We are preparing a lunar landing bid and need a four-wheeled lunar rover prototype to rehearse the drive before the flight build. Our field team will run it outdoors and in a regolith test bed.

1. Two rovers a year. Aim for 20,000 euros each in parts and shop time, with any tooling charged to those two.
2. Mass: 8 kg, ready to drive.
3. It must fit a transport frame 700 mm long, 600 mm wide and 500 mm high, antennas fitted.
4. It must cover a 500 m course at 4 m/min or better on level ground, turn on the spot, and climb and stop on 20° slopes.
5. All four wheels must stay on the ground when two at opposite corners stand on 100 mm stones. Keep 80 mm clear under everything between the wheels on firm ground.
6. Three hours of driving on one charge, at 25 W average. It must charge from our 16.8 V, 2 A chargers (5.5 x 2.1 mm plug) without being opened.
7. Video ahead, astern and to both sides, each at least 90° across, and range measurement ahead. It must work with our 920 MHz and 2.4 GHz antennas, which have SMA plugs.
8. It must hold a tethered 2 kg rover hanging free: 20 N, also pulling straight back.
9. The dust is fine and abrasive. No wiring may hang where stones can catch it.
10. In full sun and without air, the processor must stay under 70 °C. Allow 5 W for the computer and 3 W for the radios.
11. The field team must change the battery in 15 minutes with hand tools, without disturbing the wheels or electronics.
12. The maker is a small prototype machine shop. It has no autoclave, and nobody to spare for long hand assembly.

## Design

**Four wheels on two 100 mm stones**

The stones settle the running gear first. A wheel cannot roll up a step as high as its own axle, so the radius must exceed 100 mm. I take 118 mm over the grousers. With opposite corners raised 100 mm, a rigid chassis stands on two wheels, and springs would need that whole 100 mm as travel. So I join the two wheels of each side by a rocker and let a differential hold the body at the mean of both rockers.

With a 350 mm wheelbase each rocker needs asin(100/350) = 16.6°. I allow ±20°, which is good for 120 mm. A 280 mm wheelbase would need 21° and would hit the stops.

The mass worries me early, so I size for 9 kg, or 88 N. On a 20° slope the wheels share 88 x sin 20° = 30 N, which is 30 x 0.118 / 4 = 0.9 N m each. Turning on the spot is harder. With a friction coefficient of 0.8 and a 412 mm track, each wheel needs 0.8 x 88 x 350/412 x 0.118 / 4 = 1.8 N m. Stretching the wheelbase to 464 mm, where the wheels alone fill the transport frame, raises that to 2.3 N m. Steered wheels would avoid the scrubbing, but four steering motors at half the mass of a drive motor add 0.56 kg, plus four more joints to seal. I skid-steer.

**A motor inside each wheel**

Motors in the body would need chains or shafts through the arms, in dust. Instead a bought 32 mm brushless gearmotor, 411:1, lies on each wheel axis in a fixed 40 mm aluminium tube. It is rated at 3 N m and peaks at 6. The driver holds the peak in hardware at 0.7 A: 0.035 N m/A x 0.7 A x 411 x 0.6 = 6 N m. At 14.4 V it turns 9.6 rpm unloaded, or 7.1 m/min.

The gearhead must not carry the ground. A stainless axle runs in two sealed 6802 bearings, 21 mm apart, and the rim straddles them. If the whole 88 N lands on the rim's inboard edge, 44.5 mm from the inner bearing, that bearing sees 88 x 65.5 / 21 = 275 N, against some 800 N static rating. A wave washer preloads the pair, and a felt ring rubs between tube and hub.

Each wheel is one piece of 6061 aluminium with a 1.2 mm rim, four slotted spokes and 24 grousers, 20 mm high and 1.4 mm thick. Separate blades would mean 96 joints a rover, which is the hand work the shop cannot spare. Turning and milling wastes most of a 9.4 kg blank, but we need only eight wheels a year. At peak torque one grouser takes 6 / 0.118 = 51 N. Just above its root fillet that gives 51 x 15.8 / (79 x 1.4² / 6) = 31 MPa, far below yield. Six M3 screws release the wheel and leave the drive closed.

**Wires through a joint that swings**

The rockers are milled from 13 mm plate, with a cheek that makes the middle 20 mm thick. Motor leads run in lidded channels inside the arms, where no stone reaches them. They cross into the body through hollow pivot shafts with a 13 mm bore, which passes their plugs, and take the ±20° as twist.

That decides the differential. A bevel gearbox would sit on the rocker axis, exactly where the leads come out. A bar on a post 85 mm behind it leaves the axis free, with two links to 40 mm levers on the shafts. If one wheel carries a whole side, the rocker sees 44 N x 0.175 m = 7.7 N m, so I design for 10. The link then carries 10 / 0.040 = 250 N. The bar balances only if both links pull alike, so the post takes 500 N. At the foot of its 15 mm stem that is 500 x 62 / 331 = 94 MPa. I make it of 7075.

Pivot housings, post and battery cradle all bolt to one 6 mm milled cross frame. The tether eye screws into it too, so the nylon shell never carries the tether. At 20 N sideways, 26 mm below the frame, the M4 shank would see about 170 MPa even if it took all the bending, against a yield of some 205 MPa for soft 304 steel.

**A shell without a mould**

Carbon laminate would be lighter, but there is no autoclave, and moulds for three large shapes would be charged to two rovers. The cost aim settles it: sintered PA12, mostly 2.5 mm thick, painted silver, in a tub, a nose and a deck. Polished 1 mm aluminium panels are bonded to the flanks.

The tub slides over the finished chassis from behind. A slot in each skirt passes the pivot, and a cover bedded in silicone closes it. Flanged aluminium sleeves take the preload of the frame screws. Prints shrink unevenly, so the twelve M3 deck screws pass through 4 mm holes and bear on flat seats. Foam gaskets seal deck and nose.

**Heat with no air**

The computer and radios hang under a 3 mm aluminium plate in the deck, covered with silvered FEP film that absorbs 0.1 of the sunlight and emits at 0.85. Over 183 cm² the sun adds 0.1 x 1361 x 0.0183 = 2.5 W to the 8 W inside. The plate radiates 10.5 W at 57 °C. The thermal pad adds 5 K at 5 W, so the processor runs at about 62 °C. The plate floats on foam tape, which takes up its expansion.

**Power, eyes and service**

The bought lithium-ion pack holds 14.4 V x 6.8 Ah = 98 Wh. It lies in the nose, behind eight nose screws and two clamp screws. The nose leads meet in one latched plug pair, with a loop long enough to stand the nose on the ground during a change. The charge socket and main switch are in the tail.

Four fixed USB cameras avoid a moving mast. A range camera looks through an infrared window in the nose. A tray in the tub carries two motor drive boards and the power board; the camera hub hangs under the deck.

Assembly runs from the inside out. Drives, wired rockers and pivot cartridges are built on the bench, then joined to the cross frame in the open. The tub slides on, then come the tray, boards, deck, battery, nose and wheels. The mirror film goes on last, when no more tools come near it.

**Check against the brief**

1. Volume and cost: no part needs a mould. Printed shells, bought motors and one drive design used four times serve the aim. Not costed: whether parts and shop time stay within 20,000 euros a rover has to be worked out before release.
2. Mass: missed. My tally is wheels 2.7, rockers with drives 3.0, shell 1.3, frame parts 1.0, battery 0.4, electronics 0.4 and differential 0.1 kg: about 9 kg against 8. The milled wheels and the nylon shell cost that much. Before release, wheels, rockers and frame parts must lose 0.9 kg plus whatever the brakes under point 8 add; how thin they can be milled has to be worked out, and it will cost stiffness and shop time.
3. Size: met. About 592 mm long with the leaning antenna, 501 over the axle screws, 445 high.
4. Driving: unloaded speed is still 5.9 m/min at 12 V, against 4; speed under load is to be tested. Slope and turning torque are met on firm ground. Grip in loose regolith is to be tested. Stopping on the slope: missed until the brakes under point 8 are fitted. Gear friction is not rated to hold the rover, and shorted windings slow a wheel but cannot keep it still.
5. Stones: met, 120 mm against 100. Clearance: met, 89 mm under the drives and 114 under the tether eye.
6. Running time: met, 98 / 25 = 3.9 h. Three hours leave 98 / 3 - 25 = 7.7 W to keep the four brakes under point 8 released. Charging from outside: met.
7. Views: met at the horizon. The front housing trims its 120° lens to about 101°, and the antennas stand in the upper corners of the rear picture. Ranging and both SMA sockets are provided.
8. Tether: missed. The eye and frame carry the 20 N, but nothing sure holds the wheels against it. If the power fails, the hanging rover could drop, or this one roll down a slope, so before release each gearmotor needs a spring-applied brake that holds at least (30 + 20) x 0.118 / 2 = 3 N m at the wheel, enough for a 20° slope with the tether taut, even if the two lower wheels do all the holding. Its length, mass, leads and release current have to be fitted in. Whether the braked wheels then slide is to be tested: on that slope, with the tether taut, they need a friction coefficient of 50 / (88 x cos 20°) = 0.6. The model doesn't yet have these brakes, and it still has the wheels, rockers and frame parts at their full weight from point 2.
9. Dust: sealed bearings, felt and gaskets, to be tested. Wiring: met, none shows outside.
10. Processor: 62 °C calculated, to be tested. There is little reserve: at 9.7 W the plate alone reaches about 70 °C. The sum also counts on clean film: dust that raises its absorption to 0.14 brings the processor to 70 °C, so I still have to find a way to keep it clean in the field.
11. Battery change: ten screws. The nose comes off with its camera and range sensor still connected; wheels and boards stay untouched. The 15 minutes are to be tested.
12. Shop: met for the autoclave. Hand assembly time is not costed, and resealing the slot covers and cable lids after service is the slow part. The hours must be added up, step by step, before the shop takes the job on.

design.py (build123d, millimetres) builds the pieces and their assembly, and ends with product, the parts list, where each made piece names the folder of its shop programs. Its other words: bodies: what moves as one, the first standing still; joins: how the copies of a body hold; joints: a tree, each at 0 in the pose drawn; stops: copies that meet at the end of a range; loops: pins that close a linkage; rolls: how it runs on the floor; order: each copy with the way it comes from, and how far; show: about six seconds of the product at work; along: threaded on before the wire is fixed; yearly: how many are made in a year; spec: the ratings, loads, sizes and flows of such a product; drives: what moves each axis; harnesses: wires and cables with their ends, holds and runs, cut to length; tolerances: datums, sizes and fits that matter, by piece. Part 1 of 3:

FILE: design.py
"""Moonraker lunar rover, pre-flight model: four driven wheels on two rockers that a differential bar ties together.

The nose points to -y and +x is the rover's left. A "station" is a distance from the middle plane along a wheel or rocker axis.
"""
from dataclasses import dataclass
from functools import cache
from itertools import combinations
from math import asin, atan2, cos, degrees, dist, hypot, pi, radians, sin, tan

from build123d import *


# ---------------------------------------------------------------- Fasteners and hole patterns
PITCH = {2: 0.4, 2.5: 0.45, 3: 0.5, 4: 0.7, 5: 0.8}  # ISO 261 coarse
CLEARANCE = {2: 2.4, 2.5: 2.9, 3: 3.4, 4: 4.5, 5: 5.5}  # ISO 273 medium
CAP_HEAD = {2: 3.8, 2.5: 4.5, 3: 5.5, 4: 7, 5: 8.5}  # ISO 4762
BUTTON_HEAD = {2.5: (4.7, 1.4), 3: (5.7, 1.65), 4: (7.6, 2.2), 5: (9.5, 2.75)}  # ISO 7380
SUNK_HEAD = 2.24  # ISO 10642, times the thread
COUNTERBORE = {3: 6, 4: 8, 5: 10}
INSERT_LENGTH = {2.5: 4, 3: 5}
LEAD = 0.3  # lead-in chamfer
EDGE_BREAK = 0.3  # chamfer on milled edges that a hand meets
PIN_PRESS = 0.02  # a pin's hole is this much under size
SLIDE = 0.01  # a bearing's journal is this much under size (g6) and its seat this much over (H7), so that it slides on by hand
STACK_LIMIT = 0.05  # plus or minus, on the lengths that keep a wheel bearing's retainer clear
PAIR_LIMIT = 0.02  # plus or minus, on the two spacers between the pivot bearings, whose inner and outer rings are both clamped
WASHER = (3.2, 7, 0.5)  # ISO 7089 M3
UP, DOWN = (Align.CENTER, Align.CENTER, Align.MIN), (Align.CENTER, Align.CENTER, Align.MAX)


@dataclass
class Holes:
    """Like holes that enter a face at the given points. kind: plain, reamed, clear, sunk, tapped or insert; size: the diameter or the thread."""
    face: Plane
    points: list
    kind: str
    size: float
    depth: float
    through: bool = True
    recess: float = 0  # depth of a counterbore

    @property
    def diameter(self):
        return CLEARANCE[self.size] if self.kind in ("clear", "sunk") else self.size + (self.kind == "insert")

    @property
    def drilled(self):
        """Diameter and depth of the drilling that comes before a tap or reamer."""
        less, more = {"tapped": (PITCH.get(self.size), 3 * PITCH.get(self.size, 0)), "reamed": (0.2, 0.6)}.get(self.kind, (0, 0))
        return self.diameter - less, self.depth + (0 if self.through else more)

    def seats(self, lift=0):
        """Where the screws, pins or inserts of these holes sit."""
        return [self.face.location * Pos(x, y, lift - self.recess) for x, y in self.points]


def top(z):
    return Plane.XY.offset(z)


def under(z=0):
    """A face that looks down; its y runs against the piece's."""
    return Plane((0, 0, z), (1, 0, 0), (0, 0, -1))


def facing(y, way):
    """A face that looks along +y or -y; its points are (across, z)."""
    return Plane((0, y, 0), (-way, 0, 0), (0, way, 0))


def ring_of(count, circle, start=0, centre=(0, 0)):
    angles = [radians(start + 360 * k / count) for k in range(count)]
    return [(centre[0] + circle / 2 * cos(a), centre[1] + circle / 2 * sin(a)) for a in angles]


def both(*points):
    """The points and their mirror images across x = 0."""
    return [(side * x, *rest) for x, *rest in points for side in (1, -1)]


def inserts(face, points, size):
    return Holes(face, points, "insert", size, INSERT_LENGTH[size] + 1.5, through=False)


# ---------------------------------------------------------------- Axes
WHEELBASE, AXLE_Z, PIVOT_Z = 350, 118, 180
ROCKER_SWING = 20  # each way
ARM_DROP = PIVOT_Z - AXLE_Z
ARM_LENGTH = hypot(WHEELBASE / 2, ARM_DROP)
ARM_ANGLE = degrees(atan2(ARM_DROP, WHEELBASE / 2))
LEVER_ARM, BAR_HALF, BAR_Y, LINK_THREAD = 40, 49, 85, 5  # differential
LINK_Z = PIVOT_Z + LEVER_ARM

# ---------------------------------------------------------------- Wheel
WHEEL_AT, WHEEL_WIDTH = 166, 80
RIM_R, RIM_WALL, RIM_TAPER, RIM_DROP = 98, 1.2, 12, 3
GROUSERS, GROUSER_HEIGHT, GROUSER_THICK, GROUSER_RAKE = 24, 20, 1.4, 2
GROUSER_ROOT = 4.2  # radius
TIP_R = RIM_R + GROUSER_HEIGHT
SPOKES, SPOKE_WIDTH, SPOKE_SLOT, SLOT_FROM, SLOT_TO, WINDOW_CORNER = 4, 20, 9, 37, 87, 5.5
WEB_BACK, WEB_FRONT, BOSS_FRONT, WEB_CONE_R, WHEEL_BOSS_R = 57, 62, 77, 68, 30
WINDOW_R = 92.5  # leaves a low rib inside the rim
HUB_D, HUB_PILOT, BOLT_CIRCLE = 56, 42, 49
WHEEL_TURN = {"left front": 33, "left rear": 18, "right front": 48, "right rear": 78}
WHEEL_SCREWS = Holes(top(BOSS_FRONT), ring_of(6, BOLT_CIRCLE, 15), "clear", 3, BOSS_FRONT - WEB_BACK)
# Turned outlines are lists of (diameter, z) or (diameter, z, chamfer), with z rising.
WHEEL_OUTSIDE = [(2 * (RIM_R + RIM_WALL), 0), (2 * (TIP_R - RIM_DROP), GROUSER_RAKE), (2 * TIP_R, RIM_TAPER)]
WHEEL_OUTSIDE += [(d, WHEEL_WIDTH - z) for d, z in reversed(WHEEL_OUTSIDE)]
RIM_BORE, RIM_MOUTH = 2 * (RIM_R - RIM_WALL), 2 * (RIM_R - RIM_WALL - RIM_DROP)
WHEEL_INSIDE = [(RIM_MOUTH, 0), (RIM_BORE, RIM_TAPER), (RIM_BORE, WEB_BACK), (HUB_PILOT, WEB_BACK, 0.6), (HUB_PILOT, BOSS_FRONT), (HUB_D, BOSS_FRONT),
                (2 * WEB_CONE_R, WEB_FRONT), (RIM_BORE, WEB_FRONT), (RIM_BORE, WHEEL_WIDTH - RIM_TAPER), (RIM_MOUTH, WHEEL_WIDTH)]

# ---------------------------------------------------------------- Wheel drive
WHEEL_BEARING = (15, 17.9, 24, 5)  # 6802-2RS, sealed: bore, inner ring, outside, width
GEAR_RATIO, GEAR_EFFICIENCY, MOTOR_VOLTS, MOTOR_RPM = 411, 0.6, 15, 4100  # four planetary stages
WHEEL_TORQUE = 6  # N m at the drivers' current limit
TORQUE_CONSTANT = MOTOR_VOLTS / (MOTOR_RPM * pi / 30)  # N m an ampere
TRIP_AMPS = WHEEL_TORQUE / (TORQUE_CONSTANT * GEAR_RATIO * GEAR_EFFICIENCY)  # the choppers limit each motor to this current, whatever the controller asks
MOTOR_FACE_AT, MOTOR_D, MOTOR_LENGTH, GEARHEAD_LENGTH, MOTOR_PILOT = 200, 32, 64, 43, 17
MOTOR_SHAFT_D, MOTOR_SHAFT_LENGTH, MOTOR_SOCKET_X = 8, 20, -5
MOTOR_KEY, MOTOR_KEY_TOP = (3, 14), 5.2  # DIN 6885 A
PLATE_THICK, BEARING_SPAN, WAVE_HEIGHT, RETAINER_THICK, RETAINER_BORE = 8, 21, 1, 2, 21
INNER_BEARING_AT = MOTOR_FACE_AT + PLATE_THICK
OUTER_BEARING_AT = INNER_BEARING_AT + BEARING_SPAN
BEARING_END_AT = OUTER_BEARING_AT + WHEEL_BEARING[3]
NOSE_END_AT = BEARING_END_AT + 0.15  # the retainer stands clear, so that the wave washer alone sets the preload
BEARING_GAP = BEARING_SPAN - WHEEL_BEARING[3]
HOUSING_AT, TUBE_D, TUBE_BORE, BOSS_D, SPIGOT, FLANGE_THICK = 145, 40, 36, 58, 3, 5
DUST_RING_AT, DUST_RING_THICK, TUBE_NOSE_D = 215.5, 4, 36
HOUSING_LENGTH = NOSE_END_AT - HOUSING_AT
HOUSING_OUTSIDE = [(TUBE_D - 0.03, 0, LEAD), (TUBE_D - 0.03, SPIGOT), (BOSS_D, SPIGOT, LEAD), (BOSS_D, SPIGOT + FLANGE_THICK, 0.5), (TUBE_D, SPIGOT + FLANGE_THICK),
                   (TUBE_D, DUST_RING_AT - HOUSING_AT), (TUBE_NOSE_D, DUST_RING_AT - HOUSING_AT), (TUBE_NOSE_D, HOUSING_LENGTH, LEAD)]
HOUSING_INSIDE = [(TUBE_BORE, 0, 0.5), (TUBE_BORE, INNER_BEARING_AT - HOUSING_AT), (WHEEL_BEARING[2] + SLIDE, INNER_BEARING_AT - HOUSING_AT),
                  (WHEEL_BEARING[2] + SLIDE, HOUSING_LENGTH, LEAD)]
TIE_POINTS = ring_of(4, 30)
HOUSING_TIES = Holes(top(HOUSING_LENGTH), TIE_POINTS, "clear", 2.5, NOSE_END_AT - INNER_BEARING_AT)
HOUSING_THREADS = Holes(under(SPIGOT), ring_of(4, BOLT_CIRCLE, 45), "tapped", 3, FLANGE_THICK)
RETAINER_TIES = Holes(top(RETAINER_THICK), TIE_POINTS, "clear", 2.5, RETAINER_THICK)
PLATE_OUTSIDE = [(TUBE_BORE - 0.03, 0, LEAD), (TUBE_BORE - 0.03, PLATE_THICK, 0.5)]
SPACER_D = 17.4  # collar, spacer and hub bear on the inner rings only
PLATE_BORE, PLATE_RELIEF = SPACER_D + 0.6, 1  # the relief clears the bearing's seal and inner ring, so that the plate bears on the outer ring only
PLATE_INSIDE = [(MOTOR_PILOT, 0, LEAD), (MOTOR_PILOT, PLATE_THICK / 2), (PLATE_BORE, PLATE_THICK / 2), (PLATE_BORE, PLATE_THICK - PLATE_RELIEF, LEAD),
                (RETAINER_BORE, PLATE_THICK - PLATE_RELIEF), (RETAINER_BORE, PLATE_THICK, LEAD)]
PLATE_SCREWS = Holes(top(PLATE_THICK), ring_of(4, 26, 45), "clear", 3, PLATE_THICK, recess=4)  # the face of a 32 mm gearhead
PLATE_THREADS = Holes(top(PLATE_THICK), TIE_POINTS, "tapped", 2.5, PLATE_THICK)
HUB_AT, HUB_FLANGE, HUB_LENGTH = 213, 10, 32
HUB_WALL, HUB_BORE, HUB_RECESS, HUB_SEAT, HUB_BOSS_D, HUB_STEP = 5, 37.5, 7, 12, 20, 0.5
HUB_BOSS_AT = BEARING_END_AT - HUB_AT
KEY_SIDE, HUB_KEY_LENGTH, HUB_KEY_AT, HUB_KEY_FLOOR, HUB_KEYWAY_TOP = 4, 10, 239.4, 3.5, 7.8  # DIN 6885 A
HUB_OUTSIDE = [(HUB_D, 0, 0.5), (HUB_D, HUB_FLANGE, LEAD), (HUB_PILOT - 0.04, HUB_FLANGE), (HUB_PILOT - 0.04, HUB_LENGTH, 0.8)]
HUB_INSIDE = [(HUB_PILOT, 0, 1), (HUB_PILOT, HUB_RECESS), (HUB_BORE, HUB_RECESS, LEAD), (HUB_BORE, HUB_BOSS_AT), (HUB_SEAT, HUB_BOSS_AT, LEAD), (HUB_SEAT, HUB_LENGTH)]
HUB_THREADS = Holes(top(HUB_FLANGE), WHEEL_SCREWS.points, "tapped", 3, HUB_FLANGE)
HUB_CAP_THREADS = Holes(top(HUB_LENGTH), ring_of(4, 24, 45), "tapped", 2, HUB_WALL)
HUB_CAP_D, HUB_CAP_THICK = 34, 2.5
HUB_CAP_OUTSIDE = [(HUB_CAP_D, 0), (HUB_CAP_D, HUB_CAP_THICK, 0.8)]
AXLE_SCREW = 5  # at 4.5 N m it clamps hub and inner rings so that friction alone carries the peak torque
HUB_CAP_INSIDE = [(CLEARANCE[AXLE_SCREW], 0), (CLEARANCE[AXLE_SCREW], HUB_CAP_THICK)]
HUB_CAP_SCREWS = Holes(top(HUB_CAP_THICK), HUB_CAP_THREADS.points, "sunk", 2, HUB_CAP_THICK)
AXLE_COLLAR, AXLE_LENGTH = 3, 39.6
AXLE_AT = INNER_BEARING_AT - AXLE_COLLAR
AXLE_STEP = BEARING_END_AT - AXLE_AT - 0.3
AXLE_OUTSIDE = [(SPACER_D, 0, LEAD), (SPACER_D, AXLE_COLLAR), (WHEEL_BEARING[0] - SLIDE, AXLE_COLLAR), (WHEEL_BEARING[0] - SLIDE, AXLE_STEP, LEAD),
                (HUB_SEAT - SLIDE, AXLE_STEP), (HUB_SEAT - SLIDE, AXLE_LENGTH, LEAD)]
AXLE_SOCKET = Holes(under(), [(0, 0)], "reamed", MOTOR_SHAFT_D, 17, through=False)
AXLE_THREAD = Holes(top(AXLE_LENGTH), [(0, 0)], "tapped", AXLE_SCREW, 11, through=False)
SOCKET_KEYWAY, CHIP_GROOVE = (MOTOR_KEY[0] + 0.02, MOTOR_KEY_TOP + 0.2), (11.4, 3)  # width and top; diameter and width of the broach's run-out
MOTOR_CAP_THICK = 10
MOTOR_CAP_OUTSIDE = [(TUBE_D - 0.1, -1, LEAD), (TUBE_D - 0.1, 0), (BOSS_D, 0, LEAD), (BOSS_D, MOTOR_CAP_THICK, 0.8)]
MOTOR_CAP_INSIDE = [(TUBE_BORE, -1, LEAD), (TUBE_BORE, 7), (0, 7)]
CAP_CIRCLE = 51
MOTOR_CAP_SCREWS = Holes(top(MOTOR_CAP_THICK), ring_of(6, CAP_CIRCLE, 30), "sunk", 2, MOTOR_CAP_THICK)

# ---------------------------------------------------------------- Rocker
ROCKER_AT, ARM_THICK, CHEEK_THICK = 135, 13, 7
CHEEK_AT = ROCKER_AT + ARM_THICK
BLOCK_TOP, BLOCK_FOOT, BLOCK_HALF = (10, 25), (40, -23), 52
ARM_OVER, ARM_UNDER, ARM_FILLET = 8, 9, 6  # the arm's edges aim this far over and under the wheel axis
CHANNEL_WIDTH, CHANNEL_DEPTH, LID_LEDGE, LID_THICK, ROCKER_BORE = 7, 10, 2.5, 1, 20
LID_SEAM = 0.8  # all round the lid, filled with sealant
POCKET_FROM, POCKET_TO, POCKET_HEIGHT, LID_FROM = 36, 152, 19, 23  # along and over the line from pivot to wheel axis
ARM_ENDS = [((way * WHEELBASE / 2, -ARM_DROP), 90 + way * (90 - ARM_ANGLE)) for way in (1, -1)]  # wheel axis, and the way from it to the pivot
GROMMET, GROMMET_BORE, GROMMET_SLIT, GROMMET_SEAT = (10, 9.8, 5), 4.4, 0.4, 9.4  # slit to go over the lead; its seat and the lid squeeze it shut
GROMMETS, GROMMET_AT = {"wheel": 28, "pivot": ARM_LENGTH - 25}, ROCKER_AT + (LID_THICK + CHANNEL_DEPTH) / 2  # from the wheel axis
LEAD_AT = GROMMET_AT + 1.5  # the leads lie near the floor, which eases their bend into the shaft
ROCKER_LID_THREADS = Holes(under(), both((30, -2)), "tapped", 3, 6.5, through=False)
PIVOT_CIRCLE = 31
ROCKER_DRIVE_SCREWS = Holes(under(), [p for (x, y), a in ARM_ENDS for p in ring_of(4, BOLT_CIRCLE, 45 - a, (x, -y))], "clear", 3, ARM_THICK, recess=5.5)
ROCKER_CAP_THREADS = Holes(under(), [p for (x, y), a in ARM_ENDS for p in ring_of(6, CAP_CIRCLE, 30 - a, (x, -y))], "tapped", 2, 7, through=False)
ROCKER_DOWEL = Holes(under(), [(0, -PIVOT_CIRCLE / 2)], "reamed", 3 - PIN_PRESS, 5, through=False)
ROCKER_SHAFT_SCREWS = Holes(top(ARM_THICK), ring_of(3, PIVOT_CIRCLE, 30), "clear", 4, ARM_THICK)
ROCKER_CHEEK_THREADS = Holes(top(ARM_THICK), both((27, 10), (30, -18)), "tapped", 3, 7.5, through=False)
ROCKER_LOCK_THREAD = Holes(facing(BLOCK_TOP[1], 1), [(0, ARM_THICK / 2)], "tapped", 2.5, 4.5, through=False)  # for the transport lock
CHEEK_SCREWS = Holes(top(CHEEK_THICK), ROCKER_CHEEK_THREADS.points, "clear", 3, CHEEK_THICK, recess=3.2)
CHEEK_SHAFT_SCREWS = Holes(top(CHEEK_THICK), ROCKER_SHAFT_SCREWS.points, "clear", 4, CHEEK_THICK, recess=5.5)
CHEEK_CAP_THREADS = Holes(top(CHEEK_THICK), ring_of(3, PIVOT_CIRCLE, 90), "tapped", 2, CHEEK_THICK)
PIVOT_CAP_D, PIVOT_CAP_THICK = 42, 2
PIVOT_CAP_OUTSIDE = [(ROCKER_BORE - 0.1, -2, LEAD), (ROCKER_BORE - 0.1, 0), (PIVOT_CAP_D, 0), (PIVOT_CAP_D, PIVOT_CAP_THICK, 0.6), (16, PIVOT_CAP_THICK), (16, PIVOT_CAP_THICK + 1, 0.5)]
PIVOT_CAP_SCREWS = Holes(top(PIVOT_CAP_THICK), CHEEK_CAP_THREADS.points, "sunk", 2, PIVOT_CAP_THICK)

# ---------------------------------------------------------------- Rocker pivot
PIVOT_BEARING = (20, 23.8, 32, 7)  # 6804-2RS, sealed
BLOCK_AT, BLOCK_LENGTH, BLOCK_SIDE, BLOCK_BASE, BLOCK_CORNER, BLOCK_LIP, LIP_BORE = 67, 33, 22, 30, 4, 4, 28
SEAT_DEPTH = BLOCK_LENGTH - BLOCK_LIP
PIVOT_GAP = SEAT_DEPTH - 2 * PIVOT_BEARING[3]
SHAFT_AT, SHAFT_BORE, SHAFT_NECK, SHAFT_FLANGE_D, SHAFT_FLANGE, SHAFT_SPIGOT = 45, 13, 23, 40, 6, 2  # the bore passes the motor leads' plugs
SHAFT_THREAD, SHAFT_PITCH, RELIEF_WIDTH, RELIEF_D = 8, 1, 2, 18.4  # M20 x 1 for a KM4 locknut
SHAFT_FACE = ROCKER_AT - SHAFT_AT
SHAFT_SHOULDER = BLOCK_AT + SEAT_DEPTH - SHAFT_AT
JOURNAL, PIVOT_SEAT = PIVOT_BEARING[0] - SLIDE, PIVOT_BEARING[2] + SLIDE
SHAFT_OUTSIDE = [(JOURNAL, 0, 0.8), (JOURNAL, SHAFT_SHOULDER), (SHAFT_NECK, SHAFT_SHOULDER, LEAD), (SHAFT_NECK, SHAFT_FACE - SHAFT_FLANGE, 1),
                 (SHAFT_FLANGE_D, SHAFT_FACE - SHAFT_FLANGE, 0.5), (SHAFT_FLANGE_D, SHAFT_FACE), (ROCKER_BORE - 0.03, SHAFT_FACE), (ROCKER_BORE - 0.03, SHAFT_FACE + SHAFT_SPIGOT, LEAD)]
SHAFT_INSIDE = [(SHAFT_BORE, 0, 0.8), (SHAFT_BORE, SHAFT_FACE - 4), (SHAFT_BORE + 1.5, SHAFT_FACE - 1), (ROCKER_BORE - 2, SHAFT_FACE + SHAFT_SPIGOT)]  # flared for the leads' bend
SHAFT_THREADS = Holes(top(SHAFT_FACE), ROCKER_SHAFT_SCREWS.points, "tapped", 4, SHAFT_FLANGE)
SHAFT_DOWEL = Holes(top(SHAFT_FACE), [(0, PIVOT_CIRCLE / 2)], "reamed", 3.02, SHAFT_FLANGE)
KEY_LENGTH, KEY_AT, KEY_FLOOR, KEYWAY_TOP = 12, 59.5, 8, 12.2  # DIN 6885 A, smaller than a solid 20 mm shaft would take
LEVER_AT, LEVER_THICK, LEVER_WEB, LEVER_HUB_D, LEVER_WIDTH, LEVER_TAIL, LEVER_FILLET = 53, 14, 10, 30, 12, 27, 4.5
LEVER_COLLAR_D = 22.6
LEVER_BORE = Holes(top(LEVER_THICK), [(0, 0)], "reamed", PIVOT_BEARING[0] + 0.02, LEVER_THICK)
LEVER_THREAD = Holes(top(LEVER_WEB), [(0, LEVER_ARM)], "tapped", LINK_THREAD, LEVER_WEB)
LOCKNUT_D, LOCKNUT_THICK = 32, 6
TAB_WASHER_D, TAB_WASHER_THICK, TAB_TIPS, TAB_WIDTH, TABS = 28, 1, 36, 3.8, 11  # MB4
STOP_R, STOP_PIN, STOP_PIN_LENGTH = 25, 6, 22
STOP_ANGLE = radians(ROCKER_SWING) + asin((LEVER_WIDTH + STOP_PIN) / 2 / STOP_R)
BLOCK_STOPS = Holes(under(), both((STOP_R * sin(STOP_ANGLE), STOP_R * cos(STOP_ANGLE))), "reamed", STOP_PIN - PIN_PRESS, 10, through=False)
BLOCK_THREADS = Holes(under(), [*both((16, -16)), (0, 23)], "tapped", 3, 6.5, through=False)
BLOCK_FEET = Holes(facing(-BLOCK_BASE, -1), both((13, 17)), "tapped", 5, 10.5, through=False)
BLOCK_DOWELS = Holes(facing(-BLOCK_BASE, -1), both((10, 5)), "reamed", 3.02, 5, through=False)  # on either side of the retainer's lowest screw
KEEPER_THICK, KEEPER_BORE = 3, 29.5
KEEPER_SCREWS = Holes(under(), BLOCK_THREADS.points, "sunk", 3, KEEPER_THICK)
KEEPER_PIN_HOLES = Holes(under(), BLOCK_STOPS.points, "plain", STOP_PIN + 0.5, KEEPER_THICK)
SEAL_AT, SEAL_D, SEAL_THICK, FELT_SQUEEZE = BLOCK_AT + BLOCK_LENGTH, 36, 5, 0.6

# ---------------------------------------------------------------- Cross frame, differential and battery
FRAME_THICK, FRAME_CORNER = 6, 6
FRAME_TOP = PIVOT_Z - BLOCK_BASE
FRAME_Z = FRAME_TOP - FRAME_THICK
FRAME_HALF = [(42, -106), (42, -50), (54, -38), (87, -38), (93, -22), (93, 22), (60, 22), (46, 36), (46, 67), (57, 78), (87, 78), (87, 94), (46, 94), (10, 110)]
FRAME_WINDOWS = [*both((37, -10, 30, 30)), (0, -74, 48, 50)]  # middle, width, length
BATTERY_Y, BATTERY_LENGTH, CELL_D = -76, 136, 18.5
BATTERY_SOCKETS = {"XT30": (0, 12, 45), "JST GH 2": (-20, 7, 41)}  # x, length, height
CRADLE_WALL, CRADLE_FLOOR, CRADLE_PLAY, FOOT_AT, FOOT_SPAN = 2.5, 3, 0.5, 33, 25
PAD_AT, PAD_WIDTH, PAD_THICK, PAD_SQUEEZE = 50, 18, 2, 1
CRADLE_FRONT, CLAMP_Z, CLAMP_AT, CLAMP_THICK = -CELL_D - PAD_THICK, CRADLE_FLOOR + CELL_D, 74, 2
CRADLE_SCREWS = Holes(top(CRADLE_FLOOR), both((FOOT_AT, -FOOT_SPAN), (FOOT_AT, FOOT_SPAN)), "sunk", 3, CRADLE_FLOOR)
CRADLE_INSERTS = inserts(facing(CRADLE_FRONT, -1), both((CLAMP_AT, CLAMP_Z)), 3)
CLAMP_SCREWS = Holes(top(CLAMP_THICK), both((CLAMP_AT, 0)), "clear", 3, CLAMP_THICK)
POST_FLANGE, POST_PILOT = 7, 12
BAR_BEARING = (8, 10.6, 16, 5)  # 688-2RS, sealed
BAR_Z, BAR_THICK, BAR_BOSS_D, BAR_BOSS, BAR_END_D, BAR_COLLAR_D, BAR_LIP_BORE = 208, 8, 24, 19, 12, 22, 13
BAR_SEAT, BAR_BORE = 6, BAR_BEARING[2] - 0.01
CIRCLIP_AT, CIRCLIP_GROOVE = BAR_SEAT + 2 * BAR_BEARING[3], (16.8, 1.1)  # DIN 472
POST_SHOULDER = BAR_Z + BAR_SEAT - FRAME_TOP
POST_TOP = BAR_Z + CIRCLIP_AT - FRAME_TOP - 0.3
POST_OUTSIDE = [(POST_PILOT - 0.03, -4, LEAD), (POST_PILOT - 0.03, 0), (34, 0), (34, POST_FLANGE, LEAD), (15, POST_FLANGE, 1), (15, POST_SHOULDER - 8, 0.5),
                (10, POST_SHOULDER - 8, 1), (10, POST_SHOULDER), (BAR_BEARING[0], POST_SHOULDER), (BAR_BEARING[0], POST_TOP, LEAD)]
POST_SCREWS = Holes(top(POST_FLANGE), ring_of(4, 25.5, 45), "clear", 4, POST_FLANGE)
POST_THREAD = Holes(top(POST_TOP), [(0, 0)], "tapped", 4, 8.5, through=False)
BAR_THREADS = Holes(top(BAR_THICK), both((BAR_HALF, 0)), "tapped", LINK_THREAD, BAR_THICK)
BAR_LIGHTENING = Holes(top(BAR_THICK), both((21, 0), (33, 0)), "plain", 6, BAR_THICK)
BALL_D, BALL_WIDTH, ROD_END_LENGTH, LINK_ROD = 11.1, 8, 27, 45  # ISO 12240-4 series K, M5
IMU_Y, IMU_SIDE, IMU_HEIGHT = -32, 22, 10
IMU_SCREWS = Holes(top(2), both((15, 0)), "clear", 2.5, 2)
BRIDGE_HALF, BRIDGE_TOP, BRIDGE_FOOT = 30, 26.5, 4
BRIDGE_SCREWS = Holes(top(BRIDGE_FOOT), [(0, -9), (0, 9)], "clear", 3, BRIDGE_FOOT)
TETHER_Y, TETHER_SHANK, TETHER_PULL = 102, 15, 20  # the pull, in N, is that of a 2 kg rover hanging free
FRAME_TUB_THREADS = Holes(top(FRAME_THICK), [*both((80, -30), (80, 86)), (0, TETHER_Y)], "tapped", 4, FRAME_THICK)
FRAME_BLOCK_SCREWS = Holes(under(), both(*[(BLOCK_AT + z, y) for y, z in BLOCK_FEET.points]), "sunk", 5, FRAME_THICK)
FRAME_DOWELS = Holes(top(FRAME_THICK), both(*[(BLOCK_AT + z, y) for y, z in BLOCK_DOWELS.points]), "reamed", 3 - PIN_PRESS, FRAME_THICK)
FRAME_POST_PILOT = Holes(top(FRAME_THICK), [(0, BAR_Y)], "reamed", POST_PILOT, FRAME_THICK)
FRAME_POST_THREADS = Holes(top(FRAME_THICK), [(x, BAR_Y + y) for x, y in POST_SCREWS.points], "tapped", 4, FRAME_THICK)
FRAME_M3_THREADS = Holes(top(FRAME_THICK), [(x, BATTERY_Y + y) for x, y in CRADLE_SCREWS.points] + BRIDGE_SCREWS.points, "tapped", 3, FRAME_THICK)
FRAME_IMU_THREADS = Holes(top(FRAME_THICK), [(x, IMU_Y + y) for x, y in IMU_SCREWS.points], "tapped", 2.5, FRAME_THICK)

# ---------------------------------------------------------------- Body
WALL = 2.5
DECK_Z, DECK_HALF, SEAM_Z, CABIN_HALF, SHOULDER_Z = 322, 70, 316, 75, 267
SKIRT_HALF, SKIRT_TOP, SKIRT_FOOT, SHELF_Z = 111, 193, 158, 215
BELLY_Z, BELLY_HALF, BELLY_REAR = 132, 90, 112
TAIL_Y, TAIL_Z, SKIRT_REAR, SKIRT_FRONT, SHOULDER_FRONT, BAND_FRONT, HOOD_Y, FACE_Y = 238, 226, 172, -57, -93, -106, -108, -160
SNOUT_TOP, HOOD_LIP = 268, 309
FLANK_LEAN = atan2(SKIRT_HALF - CABIN_HALF, SHOULDER_Z - SKIRT_TOP)
TAIL_HALF = CABIN_HALF + (SHOULDER_Z - TAIL_Z) * tan(FLANK_LEAN)
# The skin is four faceted bodies; these are their corners on the left side.
CABIN = [(DECK_HALF, TAIL_Y, DECK_Z), (CABIN_HALF, TAIL_Y, SEAM_Z), (CABIN_HALF, TAIL_Y, 240), (DECK_HALF, HOOD_Y, DECK_Z), (CABIN_HALF, BAND_FRONT, SEAM_Z),
         (68, -140, 306), (50, FACE_Y, HOOD_LIP), (40, FACE_Y, SNOUT_TOP - 3), (73, -119, 259), (CABIN_HALF, -96, 200), (55, -120, 200), (37, -130, 200), (CABIN_HALF, 120, 200)]
FLANK = [(CABIN_HALF, SHOULDER_FRONT, SHOULDER_Z), (CABIN_HALF, TAIL_Y, SHOULDER_Z), (TAIL_HALF, TAIL_Y, TAIL_Z), (SKIRT_HALF, SKIRT_REAR, SKIRT_TOP), (SKIRT_HALF, SKIRT_FRONT, SKIRT_TOP),
         (SKIRT_HALF, SKIRT_FRONT, SKIRT_FOOT), (SKIRT_HALF, 128, SKIRT_FOOT), (BELLY_HALF, SKIRT_FRONT, BELLY_Z), (BELLY_HALF, BELLY_REAR, BELLY_Z)]
CHIN_FACET = [(86, -124, SKIRT_TOP), (39, -169, SKIRT_TOP), (41, -166, 204)]
CHIN = [*[(x, y, z) for y in (0, SKIRT_FRONT) for x, z in ((SKIRT_HALF, SKIRT_TOP), (SKIRT_HALF, SKIRT_FOOT), (BELLY_HALF, BELLY_Z))],
        *CHIN_FACET, (86, -124, SKIRT_FOOT + 5), (35, -151, SKIRT_FOOT + 5), (58, -84, BELLY_Z), (20, -104, BELLY_Z),
        (72, 0, SHELF_Z), (72, -98, SHELF_Z), (36, -135, SHELF_Z)]
SNOUT = [(40, -164, 196), (38, -171, SNOUT_TOP), (40, -110, 196), (38, -110, SNOUT_TOP)]
NOSE_SEAM = [(SKIRT_FRONT, BELLY_Z - 5), (SKIRT_FRONT, SKIRT_TOP), (SHOULDER_FRONT, SHOULDER_Z), (BAND_FRONT, SEAM_Z), (HOOD_Y, DECK_Z), (HOOD_Y, DECK_Z + 5)]
SEAM_SETBACK = 1  # the seam runs this far behind the creases
PANEL_THICK, PANEL_MARGIN = 1, 2
PANEL_EDGE = 0.2  # chamfer on both faces, as the right panel is the left one turned over
PANEL_OUTLINE = [(y, (z - SKIRT_TOP) / cos(FLANK_LEAN)) for y, z in
                 ((SKIRT_FRONT, SKIRT_TOP), (SKIRT_REAR, SKIRT_TOP), (TAIL_Y, TAIL_Z), (TAIL_Y, SHOULDER_Z), (SHOULDER_FRONT, SHOULDER_Z))]
RIBS, RIB_THICK, RIB_DEPTH = [(-40, SHELF_Z), (60, BELLY_Z), (150, BELLY_Z)], 3, 8  # y and lower end
RIM_WIDTH, RIM_DEPTH, CROSS_BAR, KEEL_HALF, KEEL_Z = 7, 5, 14, 44, 299  # the tub's rim dips under the antennas' notch
DECK_GASKET, GASKET_GROOVE = (3, 2), (3.6, 1.4)  # width and height
DECK_SCREW_X = 65.5
DECK_POINTS = both(*[(DECK_SCREW_X, -88 + 62 * k) for k in range(6)])
# Deck and tub shrink apart by up to 0.9 over the pattern: each screw has 1 of room, and its head lies on a flat seat under the deck's face
DECK_HOLE, DECK_SEAT_D, DECK_SEAT_DEPTH = 4, 6.8, 2
DECK_SEATS = Holes(top(DECK_Z), DECK_POINTS, "plain", DECK_SEAT_D, DECK_SEAT_DEPTH, through=False)
DECK_SCREWS = Holes(top(DECK_Z - DECK_SEAT_DEPTH), DECK_POINTS, "plain", DECK_HOLE, DECK_Z - DECK_SEAT_DEPTH - SEAM_Z)
TUB_DECK_INSERTS = inserts(top(SEAM_Z), DECK_POINTS, 3)
# Flanged sleeves take the preload of the frame's screws, so that the nylon carries only the body's weight
SLEEVE_D, SLEEVE_LENGTH, SLEEVE_FLANGE_D, SLEEVE_FLANGE, SEAT_HALF = 8, 8, 14, 1.5, 10
SLEEVE_OUTSIDE = [(SLEEVE_D - 0.2, -SLEEVE_LENGTH, LEAD), (SLEEVE_D - 0.2, 0), (SLEEVE_FLANGE_D, 0), (SLEEVE_FLANGE_D, SLEEVE_FLANGE)]
SLEEVE_INSIDE = [(CLEARANCE[4], -SLEEVE_LENGTH), (CLEARANCE[4], SLEEVE_FLANGE)]
TUB_SLEEVES = Holes(under(FRAME_Z - SLEEVE_LENGTH), [(x, -y) for x, y in FRAME_TUB_THREADS.points], "plain", SLEEVE_D, SLEEVE_LENGTH)
# The tub slides over the finished chassis: a slot leads to each pivot, and a cover closes it
SLOT_HALF, COVER_END = SHAFT_NECK / 2 + 1, -6
GUIDE_LIP, GUIDE_WIDTH, GUIDE_DEPTH = 0.9, 2.2, 1.8  # square grooves, which cannot wedge the skirt open
COVER_PLAY = 0.5  # on every sliding face and at its end: room for the prints' scatter and for the silicone
COVER_PAD, COVER_LEAD = 0.4, 1.2  # the cover stands in toward the felt ring, which stays squeezed when the play is taken up
DOUBLER_AT = SEAL_AT + SEAL_THICK - FELT_SQUEEZE
DOUBLER = [(SKIRT_HALF, SKIRT_FRONT + SEAM_SETBACK), (SKIRT_HALF, BLOCK_SIDE), (DOUBLER_AT, BLOCK_SIDE), (DOUBLER_AT, -38), (SKIRT_HALF - WALL, -48), (SKIRT_HALF - WALL, SKIRT_FRONT + SEAM_SETBACK)]
# The nose's lip reaches into the tub and carries a gasket all round
LIP_GAP, LIP_THICK, LIP_LENGTH, LIP_WEB, NOSE_GASKET = 2.2, 2, 7, 3, (5, 3)
TONGUE_HALF, TONGUE_SCREW, TONGUE_X = 5.5, 10, 56  # the screw stands this far behind the seam
TONGUE = [(-12, -LIP_GAP), (-12, -LIP_GAP - LIP_THICK), (-6, -7.5), (6.5, -7.5), (6.5, -2), (4.5, 0), (-4, 0), (-4, -LIP_GAP)]  # about its screw, with a lead-in
FLANK_SCREW_RISE, SEAM_SLANT = 37, atan2(SKIRT_FRONT - SHOULDER_FRONT, PANEL_OUTLINE[-1][1])
FLANK_SCREW_Y = SKIRT_FRONT + SEAM_SETBACK - FLANK_SCREW_RISE * tan(SEAM_SLANT) + TONGUE_SCREW / cos(SEAM_SLANT)
FLANKS = {side: Plane((side * SKIRT_HALF, 0, SKIRT_TOP), (0, 1, 0), (side * cos(FLANK_LEAN), 0, sin(FLANK_LEAN))) for side in (1, -1)}
TONGUE_FACES = [Plane((side * TONGUE_X, SKIRT_FRONT + SEAM_SETBACK + TONGUE_SCREW, BELLY_Z), (0, 1, 0), (0, 0, -1)) for side in FLANKS]
TONGUE_FACES += [Plane(flank.location * Pos(FLANK_SCREW_Y, side * FLANK_SCREW_RISE) * Rot(0, 0, side * degrees(SEAM_SLANT))) for side, flank in FLANKS.items()]
BAND_SCREW_Z, BAND_SLANT = 275, atan2(SHOULDER_FRONT - BAND_FRONT, SEAM_Z - SHOULDER_Z)
BAND_SCREW_Y = SHOULDER_FRONT + SEAM_SETBACK - (BAND_SCREW_Z - SHOULDER_Z) * tan(BAND_SLANT) + TONGUE_SCREW / cos(BAND_SLANT)
BANDS = {side: Plane((side * CABIN_HALF, 0, BAND_SCREW_Z), (0, 1, 0), (side, 0, 0)) for side in FLANKS}
TONGUE_FACES += [Plane(band.location * Pos(BAND_SCREW_Y, 0) * Rot(0, 0, side * degrees(BAND_SLANT))) for side, band in BANDS.items()]
TAIL_INSERTS = [inserts(band, [(TAIL_Y - 6, 0)], 3) for band in BANDS.values()]  # hold-down points, closed by screws
HOLD_DOWN_BOSS = (4.5, 8)  # radius and depth
TUB_NOSE_SCREWS = [Holes(face, [(0, 0)], "clear", 3, WALL) for face in TONGUE_FACES]
TONGUE_INSERTS = [inserts(face.offset(-WALL), [(0, 0)], 3) for face in TONGUE_FACES]
PANEL_SCREW = Holes(top(PANEL_THICK), [(FLANK_SCREW_Y, FLANK_SCREW_RISE)], "clear", 3, PANEL_THICK)
HOOD_SCREWS = Holes(top(SEAM_Z + 3), both((37, -112)), "clear", 3, 3)
TUB_HOOD_INSERTS = inserts(top(SEAM_Z), HOOD_SCREWS.points, 3)
HOOD = Plane((0, HOOD_Y, DECK_Z), (1, 0, 0), (0, HOOD_LIP - DECK_Z, HOOD_Y - FACE_Y))
SEAM_GROOVE = (0.8, 0.4)  # width and depth of the lines where the skin's sheets meet
HOOD_SEAMS = [((0, -10), (64, -10)), ((37, -10), (37, -52)), ((60, -20), (37, -36))]  # on the left half
JOWL = Plane((SKIRT_HALF, SKIRT_FRONT, SKIRT_TOP), (0, 0, -1), (SKIRT_FRONT - CHIN_FACET[0][1], CHIN_FACET[0][0] - SKIRT_HALF, 0))
JOWL_SEAMS = [((1, -11), (33, -11))]
CHIN_EDGES = [[Vector(side * x, y, z) for x, y, z in CHIN_FACET] for side in FLANKS]
CHIN_INSERTS = [inserts(Plane(b, a - b, side * (a - b).cross(c - b)), [(25, side * 3.5)], 3) for side, (a, b, c) in zip(FLANKS, CHIN_EDGES)]  # hold-down points, closed by screws
SWITCH_HOLE = Holes(facing(TAIL_Y, 1), [(-40, 268)], "plain", 6.2, WALL)
SOCKET_HOLE = Holes(facing(TAIL_Y, 1), [(40, 268)], "plain", 8.2, WALL)
WINDOW_HALF, WINDOW_TOP, WINDOW_FOOT, SILL_FOOT, WINDOW_Y, WINDOW_THICK = 28, 264, 240, 216, -163, 2
SILL_SLOPE, SILL_SEAMS = 2.5, [((0, 8), (WINDOW_HALF - 1, 8))]
SILL = Plane((0, WINDOW_Y - SILL_SLOPE, SILL_FOOT), (1, 0, 0), (0, SILL_FOOT - WINDOW_FOOT, SILL_SLOPE))
SENSOR_Y, SENSOR_BODY = -156, (44, 22, 24)
WINDOW_Z = (WINDOW_TOP + WINDOW_FOOT) / 2
RAIL, RAIL_Y, RAIL_Z = (8, 4), -106, 272  # across the nose's mouth: its plug pair is tied to it
SENSOR_SCREWS = Holes(top(2), both((14, -19)), "clear", 2.5, 2)
NOSE_SENSOR_INSERTS = inserts(facing(SENSOR_Y, 1), [(x, WINDOW_Z + z) for x, z in SENSOR_SCREWS.points], 2.5)

# ---------------------------------------------------------------- Deck and camera housings
SADDLE = [(56, 34, DECK_Z + 0.5), (42, -16, DECK_Z + 0.5), (6, 12, 311), (6, -13, 311)]
NOTCH_HALF, NOTCH_Y, ANTENNA_LEAN = 41, 205, 27
TAIL_WALL = 4  # under the antennas
TAIL_FACET = Plane((0, NOTCH_Y, DECK_Z), (1, 0, 0), (0, sin(radians(ANTENNA_LEAN)), cos(radians(ANTENNA_LEAN))))
ANTENNA_HOLES = Holes(TAIL_FACET, both((28, 27)), "plain", 6.5, TAIL_WALL)  # SMA bulkhead sockets
LONG_ANTENNA, SHORT_ANTENNA, SMA_NUT = 149, 58, 2
# The radiator is a second-surface mirror of film on the heat spreader: it takes in a tenth of the sunlight and sheds the avionics' heat to the sky
RADIATOR_Y, SPREADER, SPREADER_CORNER = 117, (120, 140, 3), 2
RADIATOR_WINGS = [(23.5, 201), (44, 228)]  # inner edge and rear end of its steps beside the rear camera and beside the antennas
MIRROR_THICK, MIRROR_MARGIN, MIRROR_SUNK = 0.3, 0.5, 0.2  # the film ends inside the plate's edge and lies under the deck's face
SPREADER_LEDGE, SPREADER_PLAY, TAPE_THICK = 5, 0.6, 0.5  # the plate floats on foam tape, which takes up heat and the deck's flexing
SPREADER_TOP = DECK_Z - MIRROR_SUNK - MIRROR_THICK
SPREADER_SEAT = SPREADER_TOP - SPREADER[2] - TAPE_THICK
DECK_SEAMS = [((DECK_SCREW_X, -18), (DECK_SCREW_X, -104)), ((62, 41), (42, 41)), ((42, 41), (42, 31))]  # on the left half
EDGE_SLOTS, EDGE_SLOT_DEPTH = [(-78, 19, 2.5), (-95, 9, 1.5)], 1  # in the deck's bevel: y, length, width
BEVEL = Plane((DECK_HALF, 0, DECK_Z), (0, 1, 0), (DECK_Z - SEAM_Z, 0, CABIN_HALF - DECK_HALF))
CAMERA_SIDE, CAMERA_LENGTH, LENS_D, LENS_LENGTH, CAMERA_PLAY = 12, 8, 6, 2, 0.6
EAR_Y, EAR_WIDTH, EAR_TIP, EAR_CHIN = 3, 34, (101, 344), (107, 317)
EAR_OUTLINE = [(46, DECK_Z), (46, DECK_Z + 1.2), EAR_TIP, EAR_CHIN, (102, 308), (CABIN_HALF + 0.3, 300), (CABIN_HALF + 0.3, SEAM_Z), (CABIN_HALF, SEAM_Z), (DECK_HALF, DECK_Z)]
EAR_LENS = Plane(((EAR_TIP[0] + EAR_CHIN[0]) / 2, 0, (EAR_TIP[1] + EAR_CHIN[1]) / 2), (0, 1, 0), (EAR_TIP[1] - EAR_CHIN[1], 0, EAR_CHIN[0] - EAR_TIP[0]))
EAR_ROOF = Plane((EAR_TIP[0], 0, EAR_TIP[1]), (0, 1, 0), (EAR_OUTLINE[1][1] - EAR_TIP[1], 0, EAR_TIP[0] - EAR_OUTLINE[1][0]))
EAR_SEAMS = [((11, 3), (11, 34))]
EAR_INSERTS = inserts(under(DECK_Z), [(64, -11.5), (64, 11.5)], 2.5)
DECK_EAR_SCREWS = Holes(under(SEAM_Z), both(*[(x, y - EAR_Y) for x, y in EAR_INSERTS.points]), "clear", 2.5, DECK_Z - SEAM_Z)
POD_HALF, POD_FOOT, POD_BACK, POD_TOP = 20, 191, 224, 339
POD_OUTLINE = [(POD_FOOT, DECK_Z), (NOTCH_Y, DECK_Z), (POD_BACK, DECK_Z - (POD_BACK - NOTCH_Y) * tan(radians(ANTENNA_LEAN))), (POD_BACK, POD_TOP), (POD_FOOT, DECK_Z + 1.2)]
POD_ROOF = Plane((0, POD_BACK, POD_TOP), (1, 0, 0), (0, POD_OUTLINE[-1][1] - POD_TOP, POD_BACK - POD_FOOT))
POD_SEAMS = [((x, -8), (x, -28)) for x in (10, 15)]
POD_RECESS, POD_RECESS_DEPTH = [(199, 324), (221, 324), (221, 335)], 1.5  # a sunk field in each side
POD_LENS = Plane((0, POD_BACK, 324), (1, 0, 0), (0, 1, 0))
POD_POINTS = both((13, -8))
POD_INSERTS = inserts(Plane(TAIL_FACET.location * under().location), POD_POINTS, 2.5)
DECK_POD_SCREWS = Holes(Plane(TAIL_FACET.location * under(-TAIL_WALL).location), POD_POINTS, "clear", 2.5, TAIL_WALL)
BROW_GAP, BROW_THROAT = 14, -176
BROW_OUTLINE = [(FACE_Y, SNOUT_TOP), (FACE_Y, HOOD_LIP), (BROW_THROAT, 319), (BROW_THROAT, 281), (-171, SNOUT_TOP)]  # between the cheeks
BROW_CHEEK = [*[(BROW_GAP, y, z) for y, z in BROW_OUTLINE], (BROW_GAP, -186, 305), (34, FACE_Y, SNOUT_TOP), (34, FACE_Y, HOOD_LIP), (28, -171, SNOUT_TOP),
              (22, -194, 295), (38, -194, 295), (48, -191, 314), (42, -187, 327), (32, -183, 330)]
BROW_LENS = Plane((0, BROW_THROAT, 301), (1, 0, 0), (0, -1, 0))
BROW_POINTS = both((26, 292))
BROW_INSERTS = inserts(facing(FACE_Y, 1), BROW_POINTS, 3)
NOSE_BROW_SCREWS = Holes(facing(FACE_Y + WALL, 1), BROW_POINTS, "clear", 3, WALL)

# ---------------------------------------------------------------- Boards
BOARD_THICK, BOARD_CORNER, STANDOFF = 1.6, 2, 8
STANDOFF_SHANK = 4.2
BATTERY_VOLTS, MOTOR_AMPS = 14.4, 1  # each motor's leads, plugs and tracks bear this current, which lies over the choppers' limit
PHASE_LEADS = [("U{}", "brown", MOTOR_AMPS), ("V{}", "orange", MOTOR_AMPS), ("W{}", "yellow", MOTOR_AMPS)]
SENSOR_LEADS = [*[(f"{net}{{}}", colour, 0.01) for net, colour in (("A", "grey"), ("B", "white"), ("HA", "green"), ("HB", "blue"), ("HC", "violet"), ("NTC", "pink"))],
                ("+3V3", "red", 0.03), ("GND", "black", 0.03)]
TRAY_Z, TRAY_THICK, TRAY_HALF, TRAY_FRONT, TRAY_REAR = 239, 2, 59, -46, 200
TRAY_SCREWS = Holes(top(TRAY_THICK), both((53, RIBS[0][0]), (53, RIBS[2][0])), "clear", 3, TRAY_THICK)
TIE_BAR, TIE_BARS = 4, [0, 16, 42, 53]  # width and x of the bars that the leads are tied to
EDGE_TIES = (-10, 61, 132)  # y of the ties along the tray's edges
TRAY_WINDOWS = [*both(*[((a + b) / 2, -10, b - a - TIE_BAR, 48) for a, b in zip(TIE_BARS, TIE_BARS[1:])]), *both((29, 68, 26, 66)), (0, 158, 56, 44),
                *both(*[(TRAY_HALF - TIE_BAR - 3.5, y, 7, 20) for y in EDGE_TIES[1:]])]  # middle, width, length
TUB_TRAY_INSERTS = inserts(top(TRAY_Z), TRAY_SCREWS.points, 3)
DRIVE_BOARD, DRIVE_BOARD_AT = (54, 96), both((29, 68))
POWER_BOARD, POWER_BOARD_AT = (94, 74), (0, 158)
CAMERA_BOARD, CAMERA_BOARD_AT, CAMERA_BOARD_Z = (70, 44), (0, -62), 311
DRIVE_BOARD_HOLES = Holes(top(BOARD_THICK), both((23, -44), (23, 44)), "plain", 3.2, BOARD_THICK)
POWER_BOARD_HOLES = Holes(top(BOARD_THICK), both((43, -33), (43, 33)), "plain", 3.2, BOARD_THICK)
CAMERA_BOARD_HOLES = Holes(top(BOARD_THICK), both((31, -18), (31, 18)), "plain", 2.7, BOARD_THICK)
TRAY_STANDOFFS = Holes(top(TRAY_THICK), [(u + x, v + y) for u, v in DRIVE_BOARD_AT for x, y in DRIVE_BOARD_HOLES.points]
                       + [(x, POWER_BOARD_AT[1] + y) for x, y in POWER_BOARD_HOLES.points], "plain", STANDOFF_SHANK, TRAY_THICK)
DECK_BOARD_INSERTS = inserts(under(CAMERA_BOARD_Z), [(x, y - CAMERA_BOARD_AT[1]) for x, y in CAMERA_BOARD_HOLES.points], 2.5)
COMPUTER, COMPUTER_Y, CHIP_SIDE, CHIP_HEIGHT = (85, 56), -30, 18, 2  # y on the heat spreader

COMPUTER_HOLES = Holes(under(-BOARD_THICK), both((39, -24.5), (39, 24.5)), "plain", 2.7, BOARD_THICK)
COMPUTER_SOCKETS = {"supply": (0, 22, 20), "radio 1": (24, 22, 9), "radio 2": (-24, 22, 9), "cameras": (14, -22, 10), "range": (-14, -22, 10)}  # x, y, length
SOCKET_HEIGHT = 6
COMPUTER_STANDOFF, THERMAL_PAD = 6, 1.2  # the pad is squeezed to 1
RADIO, RADIO_AT, RADIO_FLANGE = (28, 36, 8), both((28, 36)), 2.5
RADIO_SCREWS = Holes(under(-RADIO_FLANGE), both((18, 0)), "clear", 2.5, RADIO_FLANGE)
SPREADER_STANDOFFS = Holes(top(SPREADER[2]), [(x, COMPUTER_Y + y) for x, y in COMPUTER_HOLES.points], "plain", STANDOFF_SHANK, SPREADER[2])
SPREADER_THREADS = Holes(top(SPREADER[2]), [(u + x, v) for u, v in RADIO_AT for x, _ in RADIO_SCREWS.points], "tapped", 2.5, SPREADER[2])


# ---------------------------------------------------------------- Features
def chamfered(profile):
    """The (radius, z) corners of a closed turned outline, with its chamfers cut."""
    corners, points = [(p[0] / 2, p[1]) for p in profile], []
    for k, (corner, given) in enumerate(zip(corners, profile)):
        if len(given) == 2:
            points.append(corner)
            continue
        for other in (corners[k - 1], corners[(k + 1) % len(corners)]):
            points.append(tuple(c + (o - c) * given[2] / dist(corner, other) for c, o in zip(corner, other)))
    return points


def half_section(outside, inside=None):
    """The closed outline of a turned piece: up its outside, then down its bore or its axis."""
    inside = inside or [(0, outside[0][1])]
    closing = [(0, outside[-1][1])] if inside[-1][0] == 0 else []
    return chamfered([*outside, *closing, *reversed(inside)])


def turn(outside, inside=None):
    with BuildSketch(Plane.XZ) as section:
        Polygon(*half_section(outside, inside), align=None)
    revolve(section.sketch, Axis.Z)


def sleeve(bore, diameter, length, edge=0.2):
    """Outside and inside of a plain turned ring."""
    return [(diameter, 0), (diameter, length, edge)], [(bore, 0), (bore, length, edge)]


def drill(*patterns):
    for holes in patterns:
        with Locations(*holes.seats(holes.recess)):
            Cylinder(holes.diameter / 2, holes.depth, align=DOWN, mode=Mode.SUBTRACT)
            if holes.drilled[1] > holes.depth:
                Cylinder(holes.drilled[0] / 2, holes.drilled[1], align=DOWN, mode=Mode.SUBTRACT)
            if holes.recess:
                Cylinder(COUNTERBORE[holes.size] / 2, holes.recess, align=DOWN, mode=Mode.SUBTRACT)
            if holes.kind == "sunk":
                rim = SUNK_HEAD * holes.size / 2
                Cone(0, rim, rim, align=DOWN, mode=Mode.SUBTRACT)


def bore(face, centres, diameter, depth, edge=0.5):
    """Round seats with a lead-in."""
    with Locations(*[face.location * Pos(*c) for c in centres]):
        Cylinder(diameter / 2, depth, align=DOWN, mode=Mode.SUBTRACT)
        Cone(diameter / 2 - edge, diameter / 2 + edge, 2 * edge, align=DOWN, mode=Mode.SUBTRACT)


def block(xs, ys, zs, mode=Mode.ADD):
    """A box between two values on each axis."""
    with Locations(tuple(sum(span) / 2 for span in (xs, ys, zs))):
        Box(*(abs(b - a) for a, b in (xs, ys, zs)), mode=mode)


def prism(plane, corners, half, mode=Mode.ADD):
    """An outline extruded to both sides of its plane."""
    with BuildSketch(plane) as section:
        Polygon(*corners, align=None)
    extrude(section.sketch, amount=half, both=True, mode=mode)


def seams(face, lines, about=Plane.YZ):
    """Shallow grooves along lines on a face, and their mirror images."""
    with BuildPart() as grooves:
        with BuildSketch(face):
            for start, end in lines:
                SlotCenterPoint((Vector(start) + Vector(end)) / 2, end, SEAM_GROOVE[0])
        extrude(amount=SEAM_GROOVE[1], both=True)
        mirror(about=about)
    add(grooves.part, mode=Mode.SUBTRACT)


def faceted(corners, inset=0):
    """The convex body of flat facets through the corners, each facet moved in by inset."""
    points, facets = [Vector(p) for p in corners], []
    for a, b, c in combinations(points, 3):
        normal = (b - a).cross(c - a)
        if normal.length < 1e-6:
            continue
        for outward in (normal.normalized(), -normal.normalized()):
            if all((p - a).dot(outward) < 1e-6 for p in points) and all((outward - f.z_dir).length > 1e-6 for f in facets):
                facets.append(Plane(a, z_dir=outward))
    with BuildPart() as body:
        Box(1000, 1000, 1000)
        for facet in facets:
            split(bisect_by=facet.offset(-inset), keep=Keep.BOTTOM)
    return body.part


@cache
def skin(inset=0):
    """The body as one solid."""
    bodies = [faceted(both(*corners), inset) for corners in (CABIN, FLANK, CHIN, SNOUT)]
    with BuildPart() as whole:
        for body in bodies:
            add(body)
    return whole.part


def cut_at_nose_seam(mode):
    """Keeps (INTERSECT) or removes (SUBTRACT) what lies in front of the seam."""
    seam = [(y + SEAM_SETBACK, z) for y, z in NOSE_SEAM]
    prism(Plane.YZ, [*seam, (-TAIL_Y, seam[-1][1]), (-TAIL_Y, seam[0][1])], 2 * SKIRT_HALF, mode)


def seam_slice(start, end):
    """What lies between two distances behind the nose's seam."""
    fore, aft = ([(y + SEAM_SETBACK + shift, z) for y, z in NOSE_SEAM] for shift in (start, end))
    with BuildPart() as between:
        prism(Plane.YZ, [*fore, *reversed(aft)], 2 * SKIRT_HALF)
    return between.part


def mouth(inset, start, end):
    """The tub's front opening, made smaller by inset, between two distances behind the seam."""
    half = [(BELLY_HALF, BELLY_Z), (SKIRT_HALF, SKIRT_FOOT), (SKIRT_HALF, SKIRT_TOP), (CABIN_HALF, SHOULDER_Z), (CABIN_HALF, SEAM_Z - RIM_DEPTH + WALL)]
    between = seam_slice(start, end)
    with BuildPart() as opening:
        with BuildSketch(Plane.XZ):
            Polygon(*half, *[(-x, z) for x, z in reversed(half)], align=None)
            offset(amount=-WALL - inset, kind=Kind.INTERSECTION)
        extrude(amount=TAIL_Y)
        add(between, mode=Mode.INTERSECT)
    return opening.part


def over_rim(drop=0):
    """What lies over the face on which tub and deck part, lowered by drop."""
    keel = [(KEEL_HALF, KEEL_Z), (KEEL_HALF + DECK_Z - KEEL_Z, DECK_Z)]
    with BuildPart() as room:
        block((-CABIN_HALF, CABIN_HALF), (FACE_Y, TAIL_Y), (SEAM_Z - drop, DECK_Z))
        with BuildSketch(facing(TAIL_Y, -1)):
            Polygon(*keel, *[(-x, z) for x, z in reversed(keel)], align=None)
            if drop:
                offset(amount=drop, kind=Kind.INTERSECTION)
        extrude(amount=RIM_WIDTH)
    return room.part


def rim_strip(width, depth, height):
    """A strip along the middle of the tub's rim, with its underside that deep."""
    front, foot, crown = BAND_FRONT + SEAM_SETBACK, over_rim(depth), over_rim(depth - height)
    with BuildPart() as strip:
        with BuildSketch(top(SHOULDER_Z)):
            with Locations((0, (front + TAIL_Y) / 2)):
                for grown, mode in ((width, Mode.ADD), (-width, Mode.SUBTRACT)):
                    Rectangle(2 * CABIN_HALF - RIM_WIDTH + grown, TAIL_Y - front - RIM_WIDTH + grown, mode=mode)
        extrude(amount=DECK_Z - SHOULDER_Z)
        add(foot, mode=Mode.INTERSECT)
        add(crown, mode=Mode.SUBTRACT)
    return strip.part


def pivot_slot(play=0):
    """The slot in the left skirt with its two guide grooves, about the rocker axis."""
    inner, outer, half = DOUBLER_AT + GUIDE_LIP + play, DOUBLER_AT + GUIDE_LIP + GUIDE_WIDTH - play, SLOT_HALF - play
    edge = [(SKIRT_HALF, half), (outer, half), (outer, half + GUIDE_DEPTH), (inner, half + GUIDE_DEPTH), (inner, half), (DOUBLER_AT - COVER_PAD, half)]
    with BuildPart() as slot:
        with BuildSketch(facing(COVER_END - play, -1)):
            Polygon(*edge, *[(x, -z) for x, z in reversed(edge)], align=None)
        extrude(amount=COVER_END - SKIRT_FRONT)
    return slot.part


def key_outline(length, run_out=0):
    """A key along y; a keyseat goes on to one side by run_out."""
    with BuildSketch() as outline:
        with Locations((0, run_out / 2)):
            SlotOverall(length + abs(run_out), KEY_SIDE, rotation=90)
    return outline.sketch


def camera_pocket(lens, depth):
    with Locations(lens):
        Cylinder((LENS_D + CAMERA_PLAY) / 2, LENS_LENGTH, align=DOWN, mode=Mode.SUBTRACT)
    with Locations(lens.offset(-LENS_LENGTH)):
        Box(CAMERA_SIDE + CAMERA_PLAY, CAMERA_SIDE + CAMERA_PLAY, depth, align=DOWN, mode=Mode.SUBTRACT)


def turned_piece(outside, inside=None, *patterns):
    with BuildPart() as piece:
        turn(outside, inside)
        drill(*patterns)
    return piece.part


def flat_piece(size, thickness, corner, *patterns):
    with BuildPart() as piece:
        with BuildSketch():
            RectangleRounded(*size, corner)
        extrude(amount=thickness)
        drill(*patterns)
    return piece.part


def flat_ring(inner, outer, thickness, *patterns):
    with BuildPart() as piece:
        with BuildSketch():
            Circle(outer / 2)
            Circle(inner / 2, mode=Mode.SUBTRACT)
        extrude(amount=thickness)
        drill(*patterns)
    return piece.part
